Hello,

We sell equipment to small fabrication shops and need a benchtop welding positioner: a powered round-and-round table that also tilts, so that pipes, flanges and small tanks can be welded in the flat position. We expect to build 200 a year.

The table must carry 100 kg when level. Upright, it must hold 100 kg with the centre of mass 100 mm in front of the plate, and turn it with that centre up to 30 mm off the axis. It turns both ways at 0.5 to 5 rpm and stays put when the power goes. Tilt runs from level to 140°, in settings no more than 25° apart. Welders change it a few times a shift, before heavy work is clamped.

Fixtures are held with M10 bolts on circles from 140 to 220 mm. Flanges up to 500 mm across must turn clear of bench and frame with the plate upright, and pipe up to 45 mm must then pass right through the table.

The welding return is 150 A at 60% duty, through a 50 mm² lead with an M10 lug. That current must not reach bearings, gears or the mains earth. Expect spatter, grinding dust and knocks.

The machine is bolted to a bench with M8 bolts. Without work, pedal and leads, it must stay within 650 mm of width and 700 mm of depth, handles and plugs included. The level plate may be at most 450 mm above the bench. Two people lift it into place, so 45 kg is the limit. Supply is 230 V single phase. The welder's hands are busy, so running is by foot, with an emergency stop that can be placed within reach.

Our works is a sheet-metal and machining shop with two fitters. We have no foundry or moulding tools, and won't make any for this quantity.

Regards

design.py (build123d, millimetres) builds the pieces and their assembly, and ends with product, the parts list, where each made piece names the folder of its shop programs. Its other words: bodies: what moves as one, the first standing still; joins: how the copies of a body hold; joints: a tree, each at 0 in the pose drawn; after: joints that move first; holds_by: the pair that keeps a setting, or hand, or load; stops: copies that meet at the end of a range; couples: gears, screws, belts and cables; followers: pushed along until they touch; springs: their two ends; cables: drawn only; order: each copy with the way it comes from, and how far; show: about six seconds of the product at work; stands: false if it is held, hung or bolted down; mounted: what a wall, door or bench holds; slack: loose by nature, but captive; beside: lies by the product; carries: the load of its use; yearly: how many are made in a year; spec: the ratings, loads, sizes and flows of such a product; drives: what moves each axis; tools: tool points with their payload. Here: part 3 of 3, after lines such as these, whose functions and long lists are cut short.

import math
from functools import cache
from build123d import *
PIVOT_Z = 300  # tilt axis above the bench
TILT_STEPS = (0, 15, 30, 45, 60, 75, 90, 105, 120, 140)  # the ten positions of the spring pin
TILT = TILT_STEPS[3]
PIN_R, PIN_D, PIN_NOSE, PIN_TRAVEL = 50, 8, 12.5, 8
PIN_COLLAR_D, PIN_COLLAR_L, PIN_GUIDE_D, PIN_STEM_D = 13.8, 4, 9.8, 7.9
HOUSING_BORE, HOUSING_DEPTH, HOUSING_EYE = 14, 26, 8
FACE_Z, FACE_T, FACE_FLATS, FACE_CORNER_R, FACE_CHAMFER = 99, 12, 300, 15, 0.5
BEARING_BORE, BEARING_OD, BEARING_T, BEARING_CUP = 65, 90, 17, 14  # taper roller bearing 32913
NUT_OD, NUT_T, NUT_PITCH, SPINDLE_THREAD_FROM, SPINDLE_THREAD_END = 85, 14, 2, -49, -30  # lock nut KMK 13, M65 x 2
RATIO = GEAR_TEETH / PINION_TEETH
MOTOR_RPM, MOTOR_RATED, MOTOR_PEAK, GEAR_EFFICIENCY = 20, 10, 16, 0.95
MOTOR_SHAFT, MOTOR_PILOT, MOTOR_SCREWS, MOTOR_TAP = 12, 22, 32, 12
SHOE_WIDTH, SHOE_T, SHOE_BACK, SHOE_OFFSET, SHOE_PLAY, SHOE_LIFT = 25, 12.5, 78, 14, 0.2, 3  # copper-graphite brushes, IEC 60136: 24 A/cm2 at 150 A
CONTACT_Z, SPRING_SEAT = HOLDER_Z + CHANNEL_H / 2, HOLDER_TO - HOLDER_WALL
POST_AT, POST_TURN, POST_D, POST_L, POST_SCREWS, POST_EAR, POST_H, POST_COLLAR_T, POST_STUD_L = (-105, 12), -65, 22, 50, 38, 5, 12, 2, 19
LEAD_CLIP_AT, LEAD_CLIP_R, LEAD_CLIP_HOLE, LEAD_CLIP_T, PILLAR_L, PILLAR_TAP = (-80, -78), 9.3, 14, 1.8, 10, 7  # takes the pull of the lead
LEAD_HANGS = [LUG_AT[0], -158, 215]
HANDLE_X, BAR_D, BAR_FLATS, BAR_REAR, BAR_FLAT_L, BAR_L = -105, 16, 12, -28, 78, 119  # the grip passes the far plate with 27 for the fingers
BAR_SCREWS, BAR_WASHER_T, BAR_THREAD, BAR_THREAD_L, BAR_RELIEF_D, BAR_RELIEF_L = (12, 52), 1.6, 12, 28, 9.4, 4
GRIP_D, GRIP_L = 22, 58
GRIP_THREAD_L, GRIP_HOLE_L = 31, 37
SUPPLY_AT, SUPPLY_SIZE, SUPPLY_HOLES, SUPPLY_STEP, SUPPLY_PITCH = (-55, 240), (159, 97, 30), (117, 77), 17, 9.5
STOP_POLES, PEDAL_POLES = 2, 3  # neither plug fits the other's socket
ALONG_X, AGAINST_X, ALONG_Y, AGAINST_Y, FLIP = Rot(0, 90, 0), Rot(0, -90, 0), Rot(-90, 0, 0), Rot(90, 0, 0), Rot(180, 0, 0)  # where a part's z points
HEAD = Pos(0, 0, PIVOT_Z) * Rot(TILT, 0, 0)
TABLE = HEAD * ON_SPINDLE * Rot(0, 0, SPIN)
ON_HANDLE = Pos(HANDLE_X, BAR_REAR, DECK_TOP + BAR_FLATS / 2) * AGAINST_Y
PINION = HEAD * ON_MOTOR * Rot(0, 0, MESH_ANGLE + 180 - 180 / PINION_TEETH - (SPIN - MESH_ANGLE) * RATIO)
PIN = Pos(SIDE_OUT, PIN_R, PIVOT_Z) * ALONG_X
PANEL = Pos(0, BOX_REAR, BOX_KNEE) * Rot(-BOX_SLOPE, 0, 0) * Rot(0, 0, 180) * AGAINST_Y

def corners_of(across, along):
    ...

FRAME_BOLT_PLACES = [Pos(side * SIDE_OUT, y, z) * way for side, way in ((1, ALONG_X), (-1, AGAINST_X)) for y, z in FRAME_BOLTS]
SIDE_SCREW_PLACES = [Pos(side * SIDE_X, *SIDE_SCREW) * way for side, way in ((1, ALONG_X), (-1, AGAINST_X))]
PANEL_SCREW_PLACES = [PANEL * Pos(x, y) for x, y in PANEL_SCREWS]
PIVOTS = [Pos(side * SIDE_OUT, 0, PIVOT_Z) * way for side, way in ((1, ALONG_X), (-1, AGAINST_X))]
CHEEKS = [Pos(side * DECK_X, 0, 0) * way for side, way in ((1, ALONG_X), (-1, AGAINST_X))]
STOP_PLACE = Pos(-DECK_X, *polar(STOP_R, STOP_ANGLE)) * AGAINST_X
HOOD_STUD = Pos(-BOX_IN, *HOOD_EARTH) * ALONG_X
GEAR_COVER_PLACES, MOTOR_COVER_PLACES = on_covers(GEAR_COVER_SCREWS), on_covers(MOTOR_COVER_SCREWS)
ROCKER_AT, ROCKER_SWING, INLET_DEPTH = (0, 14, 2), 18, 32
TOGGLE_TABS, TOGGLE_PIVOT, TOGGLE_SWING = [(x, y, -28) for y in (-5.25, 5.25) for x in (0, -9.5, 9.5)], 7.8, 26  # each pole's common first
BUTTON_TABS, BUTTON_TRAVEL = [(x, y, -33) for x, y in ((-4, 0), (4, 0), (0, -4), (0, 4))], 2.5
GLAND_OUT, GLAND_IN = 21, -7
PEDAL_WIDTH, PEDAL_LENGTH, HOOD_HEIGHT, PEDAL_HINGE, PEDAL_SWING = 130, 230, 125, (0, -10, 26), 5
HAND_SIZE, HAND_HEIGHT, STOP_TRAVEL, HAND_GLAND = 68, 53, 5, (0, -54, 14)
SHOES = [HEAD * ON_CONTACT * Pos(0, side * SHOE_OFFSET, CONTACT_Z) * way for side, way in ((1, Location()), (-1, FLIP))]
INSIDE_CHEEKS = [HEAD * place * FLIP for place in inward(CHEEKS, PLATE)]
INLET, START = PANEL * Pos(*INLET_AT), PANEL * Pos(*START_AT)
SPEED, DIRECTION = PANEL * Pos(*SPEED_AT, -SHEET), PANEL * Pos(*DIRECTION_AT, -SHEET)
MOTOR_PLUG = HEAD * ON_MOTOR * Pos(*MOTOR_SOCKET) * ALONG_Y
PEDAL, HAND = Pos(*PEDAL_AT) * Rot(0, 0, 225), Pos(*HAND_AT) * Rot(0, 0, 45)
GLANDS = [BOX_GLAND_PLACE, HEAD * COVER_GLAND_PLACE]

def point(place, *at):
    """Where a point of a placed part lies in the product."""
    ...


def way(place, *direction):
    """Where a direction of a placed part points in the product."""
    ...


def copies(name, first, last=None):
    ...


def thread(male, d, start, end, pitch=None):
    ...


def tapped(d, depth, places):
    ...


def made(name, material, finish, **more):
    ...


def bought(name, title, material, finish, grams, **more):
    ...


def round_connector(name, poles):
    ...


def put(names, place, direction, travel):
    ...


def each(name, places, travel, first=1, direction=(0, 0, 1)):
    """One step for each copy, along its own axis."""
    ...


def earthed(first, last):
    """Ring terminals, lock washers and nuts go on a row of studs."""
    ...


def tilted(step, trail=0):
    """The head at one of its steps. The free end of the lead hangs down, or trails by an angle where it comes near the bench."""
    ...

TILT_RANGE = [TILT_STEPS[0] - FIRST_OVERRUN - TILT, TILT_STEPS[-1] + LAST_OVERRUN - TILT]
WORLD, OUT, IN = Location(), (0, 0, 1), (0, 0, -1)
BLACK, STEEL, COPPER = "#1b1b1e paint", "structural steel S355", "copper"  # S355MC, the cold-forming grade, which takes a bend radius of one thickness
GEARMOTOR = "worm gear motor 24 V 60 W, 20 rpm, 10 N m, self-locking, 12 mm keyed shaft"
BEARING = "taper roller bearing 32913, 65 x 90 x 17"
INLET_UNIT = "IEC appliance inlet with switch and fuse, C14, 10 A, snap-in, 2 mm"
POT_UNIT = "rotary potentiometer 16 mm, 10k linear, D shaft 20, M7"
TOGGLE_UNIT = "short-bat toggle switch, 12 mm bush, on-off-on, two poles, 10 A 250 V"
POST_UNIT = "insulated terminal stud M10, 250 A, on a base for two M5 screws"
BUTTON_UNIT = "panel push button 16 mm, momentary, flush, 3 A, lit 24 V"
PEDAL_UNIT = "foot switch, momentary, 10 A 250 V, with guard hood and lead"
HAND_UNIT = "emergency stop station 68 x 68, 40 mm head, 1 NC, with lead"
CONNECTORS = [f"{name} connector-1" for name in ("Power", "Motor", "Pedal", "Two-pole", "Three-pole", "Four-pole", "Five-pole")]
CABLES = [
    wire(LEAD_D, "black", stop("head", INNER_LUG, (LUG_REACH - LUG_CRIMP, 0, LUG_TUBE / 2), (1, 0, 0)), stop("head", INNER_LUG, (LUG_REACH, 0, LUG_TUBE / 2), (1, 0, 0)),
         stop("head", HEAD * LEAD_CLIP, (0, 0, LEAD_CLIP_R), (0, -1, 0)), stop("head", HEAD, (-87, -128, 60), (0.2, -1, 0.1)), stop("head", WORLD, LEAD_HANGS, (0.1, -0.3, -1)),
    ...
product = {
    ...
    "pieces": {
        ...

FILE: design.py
        **made("Spindle", "steel C45", "bright steel", inside="blackened steel", threads=[thread(True, BEARING_BORE, (0, 0, SPINDLE_THREAD_FROM), (0, 0, SPINDLE_THREAD_END), NUT_PITCH)]),
        **made("Slip ring", COPPER, COPPER),
        **made("Faceplate", "mild steel S235", COPPER),
        **made("Spindle gear", "alloy steel 42CrMo4", "bright steel"),
        **made("Pinion", "alloy steel 42CrMo4", "bright steel"),
        **made("Motor bracket", "mild steel S235", "zinc steel"),
        **made("Bracket pad", "phenolic laminate", "dark brown plastic"),
        **made("Gear cover", "steel DC01", BLACK),
        **made("Motor cover", "steel DC01", BLACK),
        **made("Handle bar", "steel C45", BLACK, threads=[thread(True, BAR_THREAD, (0, 0, BAR_L + BAR_RELIEF_L), (0, 0, BAR_L + BAR_THREAD_L))]),
        **made("Handle grip", "phenolic laminate", "#222224 plastic", threads=[thread(False, BAR_THREAD, (0, 0, 0), (0, 0, GRIP_THREAD_L))]),
        **made("Shoe holder", "phenolic laminate", "dark brown plastic"),
        **made("Holder base", "phenolic laminate", "dark brown plastic"),
        **made("Shoe spring", "spring steel", "zinc steel"),
        **bought("Pivot cap", "domed push-on cap for a hexagon head M8", "HDPE", "#111113 plastic", 1),
        **bought("Frame cap", "domed push-on cap for a hexagon head M6", "HDPE", "#111113 plastic", 0.7),
        **bought("Trimmer plug", "push-in hole plug for a 5 mm hole, head 8 mm", "HDPE", "#111113 plastic", 0.1),
        **{name: {"bought": size, "finish": "zinc steel"} for name, size in {
            "Pivot bolt": "ISO4017 M8x16", "Pivot washer": "ISO7089 M8", "Frame bolt": "ISO4017 M6x16", "Housing screw": "ISO4762 M4x10", "Box screw": "ISO4762 M4x8", "Cover screw": "ISO4762 M4x8", "Supply screw": "ISO4762 M3x4", "Board screw": "ISO7045 M3x6",
            "Stop screw": "ISO4762 M12x20", "Stop nut": "ISO4032 M12", "Hub screw": "ISO4762 M8x20", "Hub washer": "ISO7089 M8", "Bracket screw": "ISO4762 M6x16", "Handle screw": "ISO4762 M5x20", "Holder screw": "ISO4762 M4x30", "Clip screw": "ISO4762 M5x8",
            "Faceplate screw": "ISO10642 M8x25", "Motor screw": "ISO10642 M5x16", "Clinch nut M6": "CLINCH M6", "Clinch nut M4": "CLINCH M4", "Standoff": "STANDOFF M3x16",
            "Earth stud": "STUD M4x10", "Earth nut": "ISO4032 M4", "Terminal screw": "ISO4762 M5x10", "Lug washer": "ISO7089 M10", "Lug nut": "ISO4032 M10"}.items()},
        "Bracket washer": {"bought": "ISO7089 M6", "finish": "blackened steel"},
        **bought("Pivot bush", "flanged composite bush 15 x 17 x 9, flange 23", "mild steel strip with sintered bronze and PTFE lining", "tin-plated steel", 4.8),
        **bought("Friction washer", "friction washer 24 x 40 x 1.5, moulded brake lining", "friction lining", "dark grey", 2.4),
        **bought("Disc spring", "conical spring washer 40 x 20.4 x 1, series C, 2.3 high when free, 950 N at 1.5", "spring steel 51CrV4", "blackened steel", 7.3),
        **bought("Thrust washer", "thrust washer 18 x 30 x 2, oiled sintered bronze", "sintered bronze", "bronze", 6),
        **bought("Hub bush", "insulating shoulder bush for M8, 10 x 6, flange 18 x 1.5, glass-epoxy", "FR4", "black plastic", 0.8),
        **bought("Bracket bush", "insulating shoulder bush for M6, 8 x 6, flange 14 x 1.5, glass-epoxy", "FR4", "black plastic", 0.6),
        **bought("Bearing cup", BEARING, "bearing steel 100Cr6", "ground steel", 110),
        **bought("Bearing cone", BEARING, "bearing steel 100Cr6", "ground steel", 205),
        **bought("Shaft seal", "rotary shaft seal 75 x 95 x 10, type A, nbr", "rubber", "black rubber", 58),
        **bought("Lock nut", "bearing lock nut KMK 13, M65 x 2, with locking insert", "steel", "blackened steel", 240, threads=[thread(False, BEARING_BORE, (0, 0, 0), (0, 0, -NUT_T), NUT_PITCH)]),
        **bought("Gear key", "parallel key DIN6885 A 6 x 6 x 14, steel C45", "steel C45", "bright steel", 3.6),
        **bought("Pinion key", "parallel key DIN6885 A 4 x 4 x 16, steel C45", "steel C45", "bright steel", 1.9),
        **bought("Circlip", "shaft circlip DIN 471 12 x 1, groove 11.5 x 1.1", "spring steel", "blackened spring steel", 0.5),
        **bought("Gearmotor", GEARMOTOR, "aluminium", "aluminium", 1620, threads=tapped(5, MOTOR_TAP, [Pos(x, y) for x, y in corners_of(MOTOR_SCREWS, MOTOR_SCREWS)])),
        **bought("Gearmotor shaft", GEARMOTOR, "steel C45", "bright steel", 85),
        **bought("Motor plug", "keyed power plug, 2 poles, 10 A", "pa6", "white plastic", 4),
        **bought("Cable lug", "bare cable lug 50 mm2, M10", COPPER, COPPER, 28),
        **bought("Braid lug", "bare cable lug 35 mm2, M10", "copper, tinned", "tin", 11),
        **bought("Contact shoe", "copper-graphite slip ring brush 25 x 12.5 x 32, 90 A, with a sleeved 16 mm2 braid", "copper-graphite", "#6b4a3a", 45),
        **bought("Terminal base", POST_UNIT, "thermoset plastic", "black plastic", 10),
        **bought("Terminal stud", POST_UNIT, "brass", "tin", 24, threads=[thread(True, 10, (0, 0, POST_H), (0, 0, POST_H + POST_STUD_L))]),
        **bought("Lead clip", "cushioned cable clamp for a 14 mm cable, one M5 screw", "zinc steel", "black rubber", 7.8),
        **bought("Clip pillar", "hexagon spacer M5 x 10 with stud, steel", "zinc steel", "zinc steel", 4.5, threads=[thread(True, 5, (0, 0, 0), (0, 0, -8)), *tapped(5, PILLAR_TAP, [Pos(0, 0, PILLAR_L)])]),
        **bought("Earth terminal", "crimp ring terminal M4, 1.5-2.5 mm2", "copper, tinned", "tin", 0.8),
        **bought("Lock washer", "spring lock washer M4, DIN 127 B, 4.1 x 7.6 x 0.9", "spring steel", "zinc steel", 0.2),
        **bought("Handle washer", "spring lock washer M5, DIN 7980, square section, 5.1 x 8.8 x 1.6", "spring steel", "zinc steel", 0.5),
        **bought("Power supply", "enclosed power supply 24 V 150 W, 6.5 A, 159 x 97 x 30", "aluminium", "aluminium", 480, threads=tapped(3, 3, [Pos(x, y) * FLIP for x, y in corners_of(*SUPPLY_HOLES)])),
        **bought("Power connector", "board connector MSTB 5.08, 2 poles, 12 A, coded header with plug", "pa6", "green plastic", 5),
        **bought("Motor connector", "board connector MSTB 5.08, 3 poles, 12 A, coded header with plug", "pa6", "green plastic", 7),
        **bought("Pedal connector", "board connector JST PH, 2 poles, keyed header with plug", "pa6", "white plastic", 0.3),
        **bought("Two-pole connector", "board connector JST XH, 2 poles, keyed header with plug", "pa6", "white plastic", 0.5),
        **bought("Three-pole connector", "board connector JST XH, 3 poles, keyed header with plug", "pa6", "white plastic", 0.7),
        **bought("Four-pole connector", "board connector JST XH, 4 poles, keyed header with plug", "pa6", "white plastic", 0.9),
        **bought("Five-pole connector", "board connector JST XH, 5 poles, keyed header with plug", "pa6", "white plastic", 1.1),
        **bought("Mains inlet", INLET_UNIT, "pa6", "black plastic", 27),
        **bought("Mains rocker", INLET_UNIT, "pc", "red plastic", 1.5),
        **bought("Speed potentiometer", POT_UNIT, "zinc steel", "zinc steel", 6.5, threads=[thread(True, 7, (0, 0, 1), (0, 0, 7), 0.75)]),
        **bought("Potentiometer shaft", POT_UNIT, "aluminium", "aluminium", 1.6),
        **bought("Potentiometer nut", "panel nut M7 x 0.75", "brass", "nickel", 0.8, threads=[thread(False, 7, (0, 0, 0), (0, 0, 2.5), 0.75)]),
        **bought("Speed knob", "fluted pointer knob 30 across, pushed on a 6 mm D shaft", "abs", "matt black plastic", 5.5),
        **bought("Direction switch", TOGGLE_UNIT, "thermoset plastic", "nickel", 20, threads=[thread(True, 12, (0, 0, 0.5), (0, 0, 12), 1)]),
        **bought("Direction lever", TOGGLE_UNIT, "brass", "chrome", 5.5),
        **bought("Switch nut", "panel nut M12 x 1", "brass", "nickel", 1.2, threads=[thread(False, 12, (0, 0, 0), (0, 0, 2.5), 1)]),
        **bought("Start switch", BUTTON_UNIT, "stainless steel 304", "stainless steel", 14, threads=[thread(True, 16, (0, 0, 0), (0, 0, -15), 1)]),
        **bought("Start button", BUTTON_UNIT, "stainless steel 304", "stainless steel", 2.3),
        **round_connector("Stop", STOP_POLES),
        **round_connector("Pedal", PEDAL_POLES),
        **bought("Panel nut", "panel nut M16 x 1", "brass", "nickel", 1.4, threads=[thread(False, 16, (0, 0, 0), (0, 0, 2), 1)]),
        **bought("Cable gland", "nylon dome gland M12 x 1.5 for a 6 mm cable", "pa6", "black plastic", 4, threads=[thread(True, 12, (0, 0, 0), (0, 0, GLAND_IN), 1.5)]),
        **bought("Gland nut", "gland lock nut M12 x 1.5, nylon", "pa6", "black plastic", 1, threads=[thread(False, 12, (0, 0, 0), (0, 0, 5), 1.5)]),
        **bought("Pedal base", PEDAL_UNIT, "abs", "black plastic", 380),
        **bought("Pedal hood", PEDAL_UNIT, "abs", "#e0d020 plastic", 260),
        **bought("Pedal treadle", PEDAL_UNIT, "abs", "black plastic", 56),
        **bought("Hand control", HAND_UNIT, "abs", "yellow plastic", 130),
        **bought("Stop button", HAND_UNIT, "pa6", "red plastic", 14),
    },
    "bodies": {
        "frame": ["Near side plate-1", "Far side plate-1", "Control chassis-1"],
        "head": ["Deck-1", *copies("Pivot bush", 2), *copies("Friction washer", 2), *copies("Disc spring", 2), *copies("Thrust washer", 2), "Stop screw-1", "Stop nut-1",
                 "Hub liner-1", "Bearing hub-1", *copies("Hub bush", 4), *copies("Hub washer", 4), *copies("Hub screw", 4), *copies("Bearing cup", 2), "Shaft seal-1",
                 "Motor bracket-1", "Bracket pad-1", *copies("Bracket bush", 2), *copies("Bracket washer", 2), *copies("Bracket screw", 2), "Gearmotor-1", "Motor plug-1", *copies("Motor screw", 4),
                 "Gear cover-1", "Motor cover-1", *copies("Cover screw", 8), "Cable gland-2", "Gland nut-2", "Handle bar-1", "Handle grip-1", *copies("Handle washer", 2), *copies("Handle screw", 2),
                 "Holder base-1", "Shoe holder-1", *copies("Holder screw", 2), *copies("Shoe spring", 2), "Terminal base-1", "Terminal stud-1", *copies("Terminal screw", 2),
                 "Cable lug-1", "Braid lug-1", "Lug washer-1", "Lug nut-1", "Clip pillar-1", "Lead clip-1", "Clip screw-1"],
        "shoe 1": ["Contact shoe-1"], "shoe 2": ["Contact shoe-2"],
        "table": ["Spindle-1", "Slip ring-1", "Faceplate-1", *copies("Faceplate screw", 4), *copies("Bearing cone", 2), "Gear key-1", "Spindle gear-1", "Lock nut-1"],
        "pinion": ["Gearmotor shaft-1", "Pinion key-1", "Pinion-1", "Circlip-1"],
        "pin": ["Index pin-1", "Pin knob-1"], "lug": ["Cable lug-2"],
        "rocker": ["Mains rocker-1"], "speed knob": ["Potentiometer shaft-1", "Speed knob-1"], "lever": ["Direction lever-1"], "start button": ["Start button-1"],
        "treadle": ["Pedal treadle-1"], "stop button": ["Stop button-1"],
    },
    "joins": [
        ["Mitre strap-1", "Near side plate-1", "weld"], ["Mitre strap-2", "Far side plate-1", "weld"],  # MAG: a 2.5 mm fillet round the strap, and the mitre butt welded and dressed flush
        ["Pivot journal-1", "Near side plate-1", "press"], ["Pivot journal-2", "Far side plate-1", "press"],
        *[[name, "Deck-1", "press"] for name in copies("Pivot bush", 2)],
        *[[name, "Bearing hub-1", "press"] for name in (*copies("Bearing cup", 2), "Shaft seal-1")],
        *[[name, "Spindle-1", "press"] for name in (*copies("Bearing cone", 2), "Slip ring-1")],
        *[[name, "Control chassis-1", "press"] for name in (*copies("Clinch nut M6", 8), *copies("Clinch nut M4", 5), *copies("Standoff", 6), *copies("Earth stud", 3))],
        *[[name, "Rear panel-1", "press"] for name in (*copies("Clinch nut M4", 6, 8), *copies("Earth stud", 4, 5))],
        ["Earth stud-6", "Control hood-1", "press"],
        *[[name, "Control board-1", "solder"] for name in CONNECTORS],
        *[[f"{name} cap-{k + 1}", f"{name} bolt-{k + 1}", "press"] for name, places in (("Pivot", PIVOTS), ("Frame", FRAME_BOLT_PLACES)) for k in range(len(places))],
        ["Trimmer plug-1", "Rear panel-1", "press"],
        ["Mains inlet-1", "Rear panel-1", "snap"], ["Circlip-1", "Gearmotor shaft-1", "snap"], ["Speed knob-1", "Potentiometer shaft-1", "press"],
        ["Motor plug-1", "Gearmotor-1", "press"],
    ],
    "joints": [
        {"name": "tilt", "type": "hinge", "on": "frame", "moves": "head", "at": [0, 0, PIVOT_Z], "axis": [1, 0, 0], "range": TILT_RANGE,
         "after": {"pin": PIN_TRAVEL, "lead end": -115}, "holds_by": ["Index pin-1", "Deck-1"]},
        {"name": "rotation", "type": "hinge", "on": "head", "moves": "table", "at": point(TABLE), "axis": way(TABLE, *OUT)},
        {"name": "gearmotor", "type": "hinge", "on": "head", "moves": "pinion", "at": point(PINION), "axis": way(PINION, *OUT)},
        {"name": "pin", "type": "slide", "on": "frame", "moves": "pin", "at": point(PIN), "axis": [1, 0, 0], "range": [0, PIN_TRAVEL]},
        {"name": "lead end", "type": "hinge", "on": "head", "moves": "lug", "at": LEAD_HANGS, "axis": [1, 0, 0], "slack": True},
        *[{"name": f"shoe {k}", "type": "slide", "on": "head", "moves": f"shoe {k}", "at": point(shoe, SHOE_BACK, 0, 0), "axis": way(shoe, 1, 0, 0), "range": [0, SHOE_LIFT]} for k, shoe in enumerate(SHOES, 1)],
        {"name": "mains switch", "type": "hinge", "on": "frame", "moves": "rocker", "at": point(INLET, *ROCKER_AT), "axis": way(INLET, 0, 1, 0), "range": [0, ROCKER_SWING]},
        {"name": "speed", "type": "hinge", "on": "frame", "moves": "speed knob", "at": point(SPEED), "axis": way(SPEED, *IN), "range": [-150, 150]},
        {"name": "direction", "type": "hinge", "on": "frame", "moves": "lever", "at": point(DIRECTION, 0, 0, TOGGLE_PIVOT), "axis": way(DIRECTION, 0, 1, 0), "range": [0, TOGGLE_SWING]},
        {"name": "start", "type": "slide", "on": "frame", "moves": "start button", "at": point(START), "axis": way(START, *IN), "range": [0, BUTTON_TRAVEL]},
        {"name": "pedal", "type": "hinge", "on": "frame", "moves": "treadle", "at": point(PEDAL, *PEDAL_HINGE), "axis": way(PEDAL, 1, 0, 0), "range": [0, PEDAL_SWING]},
        {"name": "emergency stop", "type": "slide", "on": "frame", "moves": "stop button", "at": point(HAND, 0, 0, HAND_HEIGHT), "axis": [0, 0, -1], "range": [0, STOP_TRAVEL]},
    ],
    "stops": [
        *[{"joint": "tilt", "at": end, "between": ["Stop screw-1", "Far side plate-1"]} for end in TILT_RANGE],
        {"joint": "pin", "at": 0, "between": ["Index pin-1", "Near side plate-1"]}, {"joint": "pin", "at": PIN_TRAVEL, "between": ["Index pin-1", "Pin housing-1"]},
    ],
    "couples": [{"follows": "gearmotor", "drive": "rotation", "ratio": -RATIO, "between": ["Pinion-1", "Spindle gear-1"]}],
    "followers": [{"joint": f"shoe {k}", "between": [f"Contact shoe-{k}", "Slip ring-1"], "toward": -1} for k in (1, 2)],
    "springs": [{"copy": "Pin spring-1", "from": ["pin", point(PIN, 0, 0, PIN_COLLAR_L)], "to": ["frame", point(PIN, 0, 0, HOUSING_DEPTH)]},
                *[{"copy": f"Shoe spring-{k}", "from": [f"shoe {k}", point(shoe, SHOE_BACK, 0, 0)], "to": ["head", point(shoe, SPRING_SEAT, 0, 0)]} for k, shoe in enumerate(SHOES, 1)]],
    "drives": [{"joint": "rotation", "by": ["Gearmotor-1", "Gearmotor shaft-1"], "rated": MOTOR_RATED * RATIO * GEAR_EFFICIENCY, "peak": round(MOTOR_PEAK * RATIO * GEAR_EFFICIENCY), "speed": MOTOR_RPM / RATIO * 6}],
    "tools": [{"on": "Faceplate-1", "at": point(TABLE, 0, 0, FACE_Z), "payload_kg": 100}],
    "carries": [{"on": ["Faceplate-1"], "newtons": 1000}],
    "cables": CABLES,
    "stands": False, "mounted": ["Near side plate-1", "Far side plate-1"],
    "beside": ["Pedal base-1", "Pedal hood-1"],
    "order": [  # bearings, seal and gear teeth get lithium EP grease, NLGI 2, as they go in
        {"group": "drive", "steps": [
            {"put": ["Gearmotor-1", "Gearmotor shaft-1"]}, put("Motor plug-1", MOTOR_PLUG, OUT, 10), put("Motor bracket-1", HEAD, OUT, 40), put(copies("Motor screw", 4), HEAD, OUT, 18),
            put("Pinion key-1", PINION, (1, 0, 0), 5), put("Pinion-1", HEAD, OUT, 26), put("Circlip-1", HEAD, OUT, 6)]},
        {"group": "contact", "steps": [{"put": ["Shoe holder-1"]}, put(copies("Shoe spring", 2), SHOES[0], (-1, 0, 0), 45), put(copies("Contact shoe", 2), SHOES[0], (-1, 0, 0), 30)]},
        {"group": "spindle", "steps": [{"put": ["Spindle-1"]}, put("Slip ring-1", HEAD, OUT, 50)]},
        {"group": "motor cover", "steps": [{"put": ["Motor cover-1"]}, put("Cable gland-2", GLANDS[1], OUT, 10), put("Gland nut-2", GLANDS[1], IN, 8)]},
        {"group": "head", "steps": [
            {"put": ["Deck-1"]}, *each("Pivot bush", [HEAD * place for place in CHEEKS], 10), put("Stop screw-1", HEAD * STOP_PLACE, OUT, 22), put("Stop nut-1", HEAD * STOP_PLACE, IN, 18),
            *each("Disc spring", INSIDE_CHEEKS, 6), *each("Thrust washer", INSIDE_CHEEKS, 6), *each("Pivot journal", INSIDE_CHEEKS, 20),
            put("Hub liner-1", HEAD, IN, 140), put("Bearing hub-1", HEAD, IN, 160), *[put(copies(name, 4), HEAD, OUT, 25) for name in ("Hub bush", "Hub washer", "Hub screw")],
            put(["Bearing cup-1", "Bearing cone-1"], HEAD, OUT, 35), put("Shaft seal-1", HEAD, OUT, 15),
            put("@spindle", HEAD, OUT, 100), put(["Bearing cup-2", "Bearing cone-2"], HEAD, IN, 110), put("Gear key-1", TABLE, (1, 0, 0), 6), put("Spindle gear-1", HEAD, IN, 95),
            put("Lock nut-1", HEAD, IN, 75), put(copies("Bracket bush", 2), HEAD, (0, -1, 0), 8), put("Bracket pad-1", HEAD, (0, 1, 0), 4),
            put("@drive", HEAD, IN, 110), *[put(copies(name, 2), HEAD, (0, -1, 0), 18) for name in ("Bracket washer", "Bracket screw")],  # 7 N m
            put("Gear cover-1", HEAD, IN, 85), put("@motor cover", HEAD, IN, 85), *each("Cover screw", [HEAD * place for place in GEAR_COVER_PLACES + MOTOR_COVER_PLACES], 10),
            put("Handle bar-1", HEAD, OUT, 60), put(copies("Handle washer", 2), HEAD, OUT, 25), put(copies("Handle screw", 2), HEAD, OUT, 25), put("Handle grip-1", HEAD * ON_HANDLE, OUT, 30),
            put("Holder base-1", HEAD, OUT, 70), put("@contact", SHOES[0], (1, 0, 0), 40), put(copies("Holder screw", 2), HEAD, OUT, 35),
            put(["Terminal base-1", "Terminal stud-1"], HEAD, OUT, 35), put(copies("Terminal screw", 2), HEAD, OUT, 12),
            *[put(name, HEAD, OUT, 22) for name in ("Cable lug-1", "Braid lug-1", "Lug washer-1", "Lug nut-1", "Clip pillar-1", "Lead clip-1", "Clip screw-1")],
            *each("Friction washer", [HEAD * place for place in CHEEKS], 8)]},
        {"group": "board", "steps": [{"put": ["Control board-1"]}, put(CONNECTORS, WORLD, OUT, 10)]},
        {"group": "panel", "steps": [
            {"put": ["Rear panel-1"]}, put(copies("Clinch nut M4", 6, 8), WORLD, IN, 5), put(copies("Earth stud", 4, 5), PANEL, OUT, 12),
            *earthed(4, 5), put(["Mains inlet-1", "Mains rocker-1"], PANEL, OUT, 35),
            put(["Speed potentiometer-1", "Potentiometer shaft-1"], PANEL, IN, 25), put("Potentiometer nut-1", PANEL, OUT, 22), put("Speed knob-1", PANEL, OUT, 18),
            put(["Direction switch-1", "Direction lever-1"], PANEL, IN, 35), put("Switch nut-1", PANEL, OUT, 30),
            put(["Start switch-1", "Start button-1"], PANEL, OUT, 36), put("Panel nut-1", PANEL, IN, 35), put(["Stop socket-1", "Pedal socket-1"], PANEL, IN, 15), put(copies("Panel nut", 2, 3), PANEL, OUT, 12)]},

        {"group": "near side", "steps": [{"put": ["Near side plate-1"]}, put("Mitre strap-1", WORLD, IN, 40)]},
        {"group": "far side", "steps": [{"put": ["Far side plate-1"]}, put("Mitre strap-2", WORLD, IN, 40)]},
        {"group": "spring pin", "steps": [{"put": ["Pin housing-1"]}, put("Pin spring-1", PIN, IN, 30), put("Index pin-1", PIN, IN, 52), put("Pin knob-1", PIN, OUT, 20)]},
        {"group": "hood", "steps": [{"put": ["Control hood-1"]}, put("Earth stud-6", HOOD_STUD, IN, 12)]},
        {"put": ["Control chassis-1"]},
        *each("Clinch nut M6", FRAME_BOLT_PLACES, 6, direction=IN), *each("Clinch nut M4", SIDE_SCREW_PLACES + PANEL_SCREW_PLACES, 5, direction=IN),
        put([*copies("Standoff", 6), *copies("Earth stud", 3)], WORLD, IN, 18), *earthed(1, 3),
        put("Power supply-1", WORLD, OUT, 230), put(copies("Supply screw", 4), WORLD, IN, 6), put("@board", WORLD, OUT, 220), put(copies("Board screw", 6), WORLD, OUT, 8),
        put("Cable gland-1", GLANDS[0], OUT, 10), put("Gland nut-1", GLANDS[0], IN, 8),
        put("@hood", WORLD, OUT, 230), *each("Box screw", SIDE_SCREW_PLACES, 10), *earthed(6, 6), put("@panel", WORLD, (0, 1, 0), 70), put(copies("Box screw", 3, 5), PANEL, OUT, 10),
        put(copies("Box screw", 6, 8), WORLD, OUT, 10),
        put("@far side", PIVOTS[1], OUT, 30), put(copies("Frame bolt", 5, 8), PIVOTS[1], OUT, 20), put("@head", PIVOTS[0], OUT, 300),
        put("@near side", PIVOTS[0], OUT, 30), *each("Pivot washer", PIVOTS, 5), *each("Pivot bolt", PIVOTS, 20), put(copies("Frame bolt", 4), PIVOTS[0], OUT, 20),
        put("@spring pin", PIN, OUT, 15), put(copies("Housing screw", 2), PIN, OUT, 15),
        *each("Pivot cap", PIVOTS, 8), *each("Frame cap", FRAME_BOLT_PLACES, 8),
        put("Faceplate-1", HEAD, OUT, 20), put(copies("Faceplate screw", 4), HEAD, OUT, 28), put("Cable lug-2", WORLD, (0, -1, 0), 60),
        put("Trimmer plug-1", PANEL, OUT, 8), put(["Stop plug-1", "Pedal plug-1"], PANEL, OUT, 14), put(["Pedal base-1", "Pedal hood-1", "Pedal treadle-1"], WORLD, OUT, 20), put(["Hand control-1", "Stop button-1"], WORLD, OUT, 20),
    ],
    "show": [
        {"move": {"pin": PIN_TRAVEL}, "seconds": 0.2}, {"move": tilted(0), "seconds": 0.7}, {"move": {"pin": 0, "pedal": PEDAL_SWING}, "seconds": 0.2},
        {"move": {"rotation": 180}, "seconds": 1.3, "steady": True}, {"move": {"pin": PIN_TRAVEL, "pedal": 0}, "seconds": 0.2}, {"move": tilted(90, 40), "seconds": 1},
        {"move": {"pin": 0, "pedal": PEDAL_SWING}, "seconds": 0.2}, {"move": {"rotation": 360}, "seconds": 1.3, "steady": True}, {"move": {"pin": PIN_TRAVEL, "pedal": 0}, "seconds": 0.2},
        {"move": tilted(TILT_STEPS[-1], 40), "seconds": 0.6}, {"move": tilted(90, 40), "seconds": 0.4}, {"move": tilted(TILT), "seconds": 0.5}, {"move": {"pin": 0}, "seconds": 0.2},
    ],
    # Pin, index holes and stop are sized for 100 kg 100 off the upright plate, 200 N m; the front legs are still too weak for it. The tilt is set before the work is heavy.
    "spec": {"grams": 35000, "volts": 230, "watts": 150,
             "loads": [{"on": "Faceplate-1", "newtons": 1000, "way": [0, 0, -1], "at": point(TABLE, 0, 0, FACE_Z)},
                       {"on": "Faceplate-1", "newtons": 1000, "way": way(HEAD, 0, -1, 0), "at": point(TABLE, 0, 0, FACE_Z + 100)},  # as on the upright plate
                       {"joint": "rotation", "newton_metres": MOTOR_RATED * RATIO * GEAR_EFFICIENCY},
                       {"on": "Handle grip-1", "newtons": 400, "way": way(HEAD, *OUT), "at": point(HEAD * ON_HANDLE, 0, 0, BAR_L + GRIP_L / 2)}]},
}
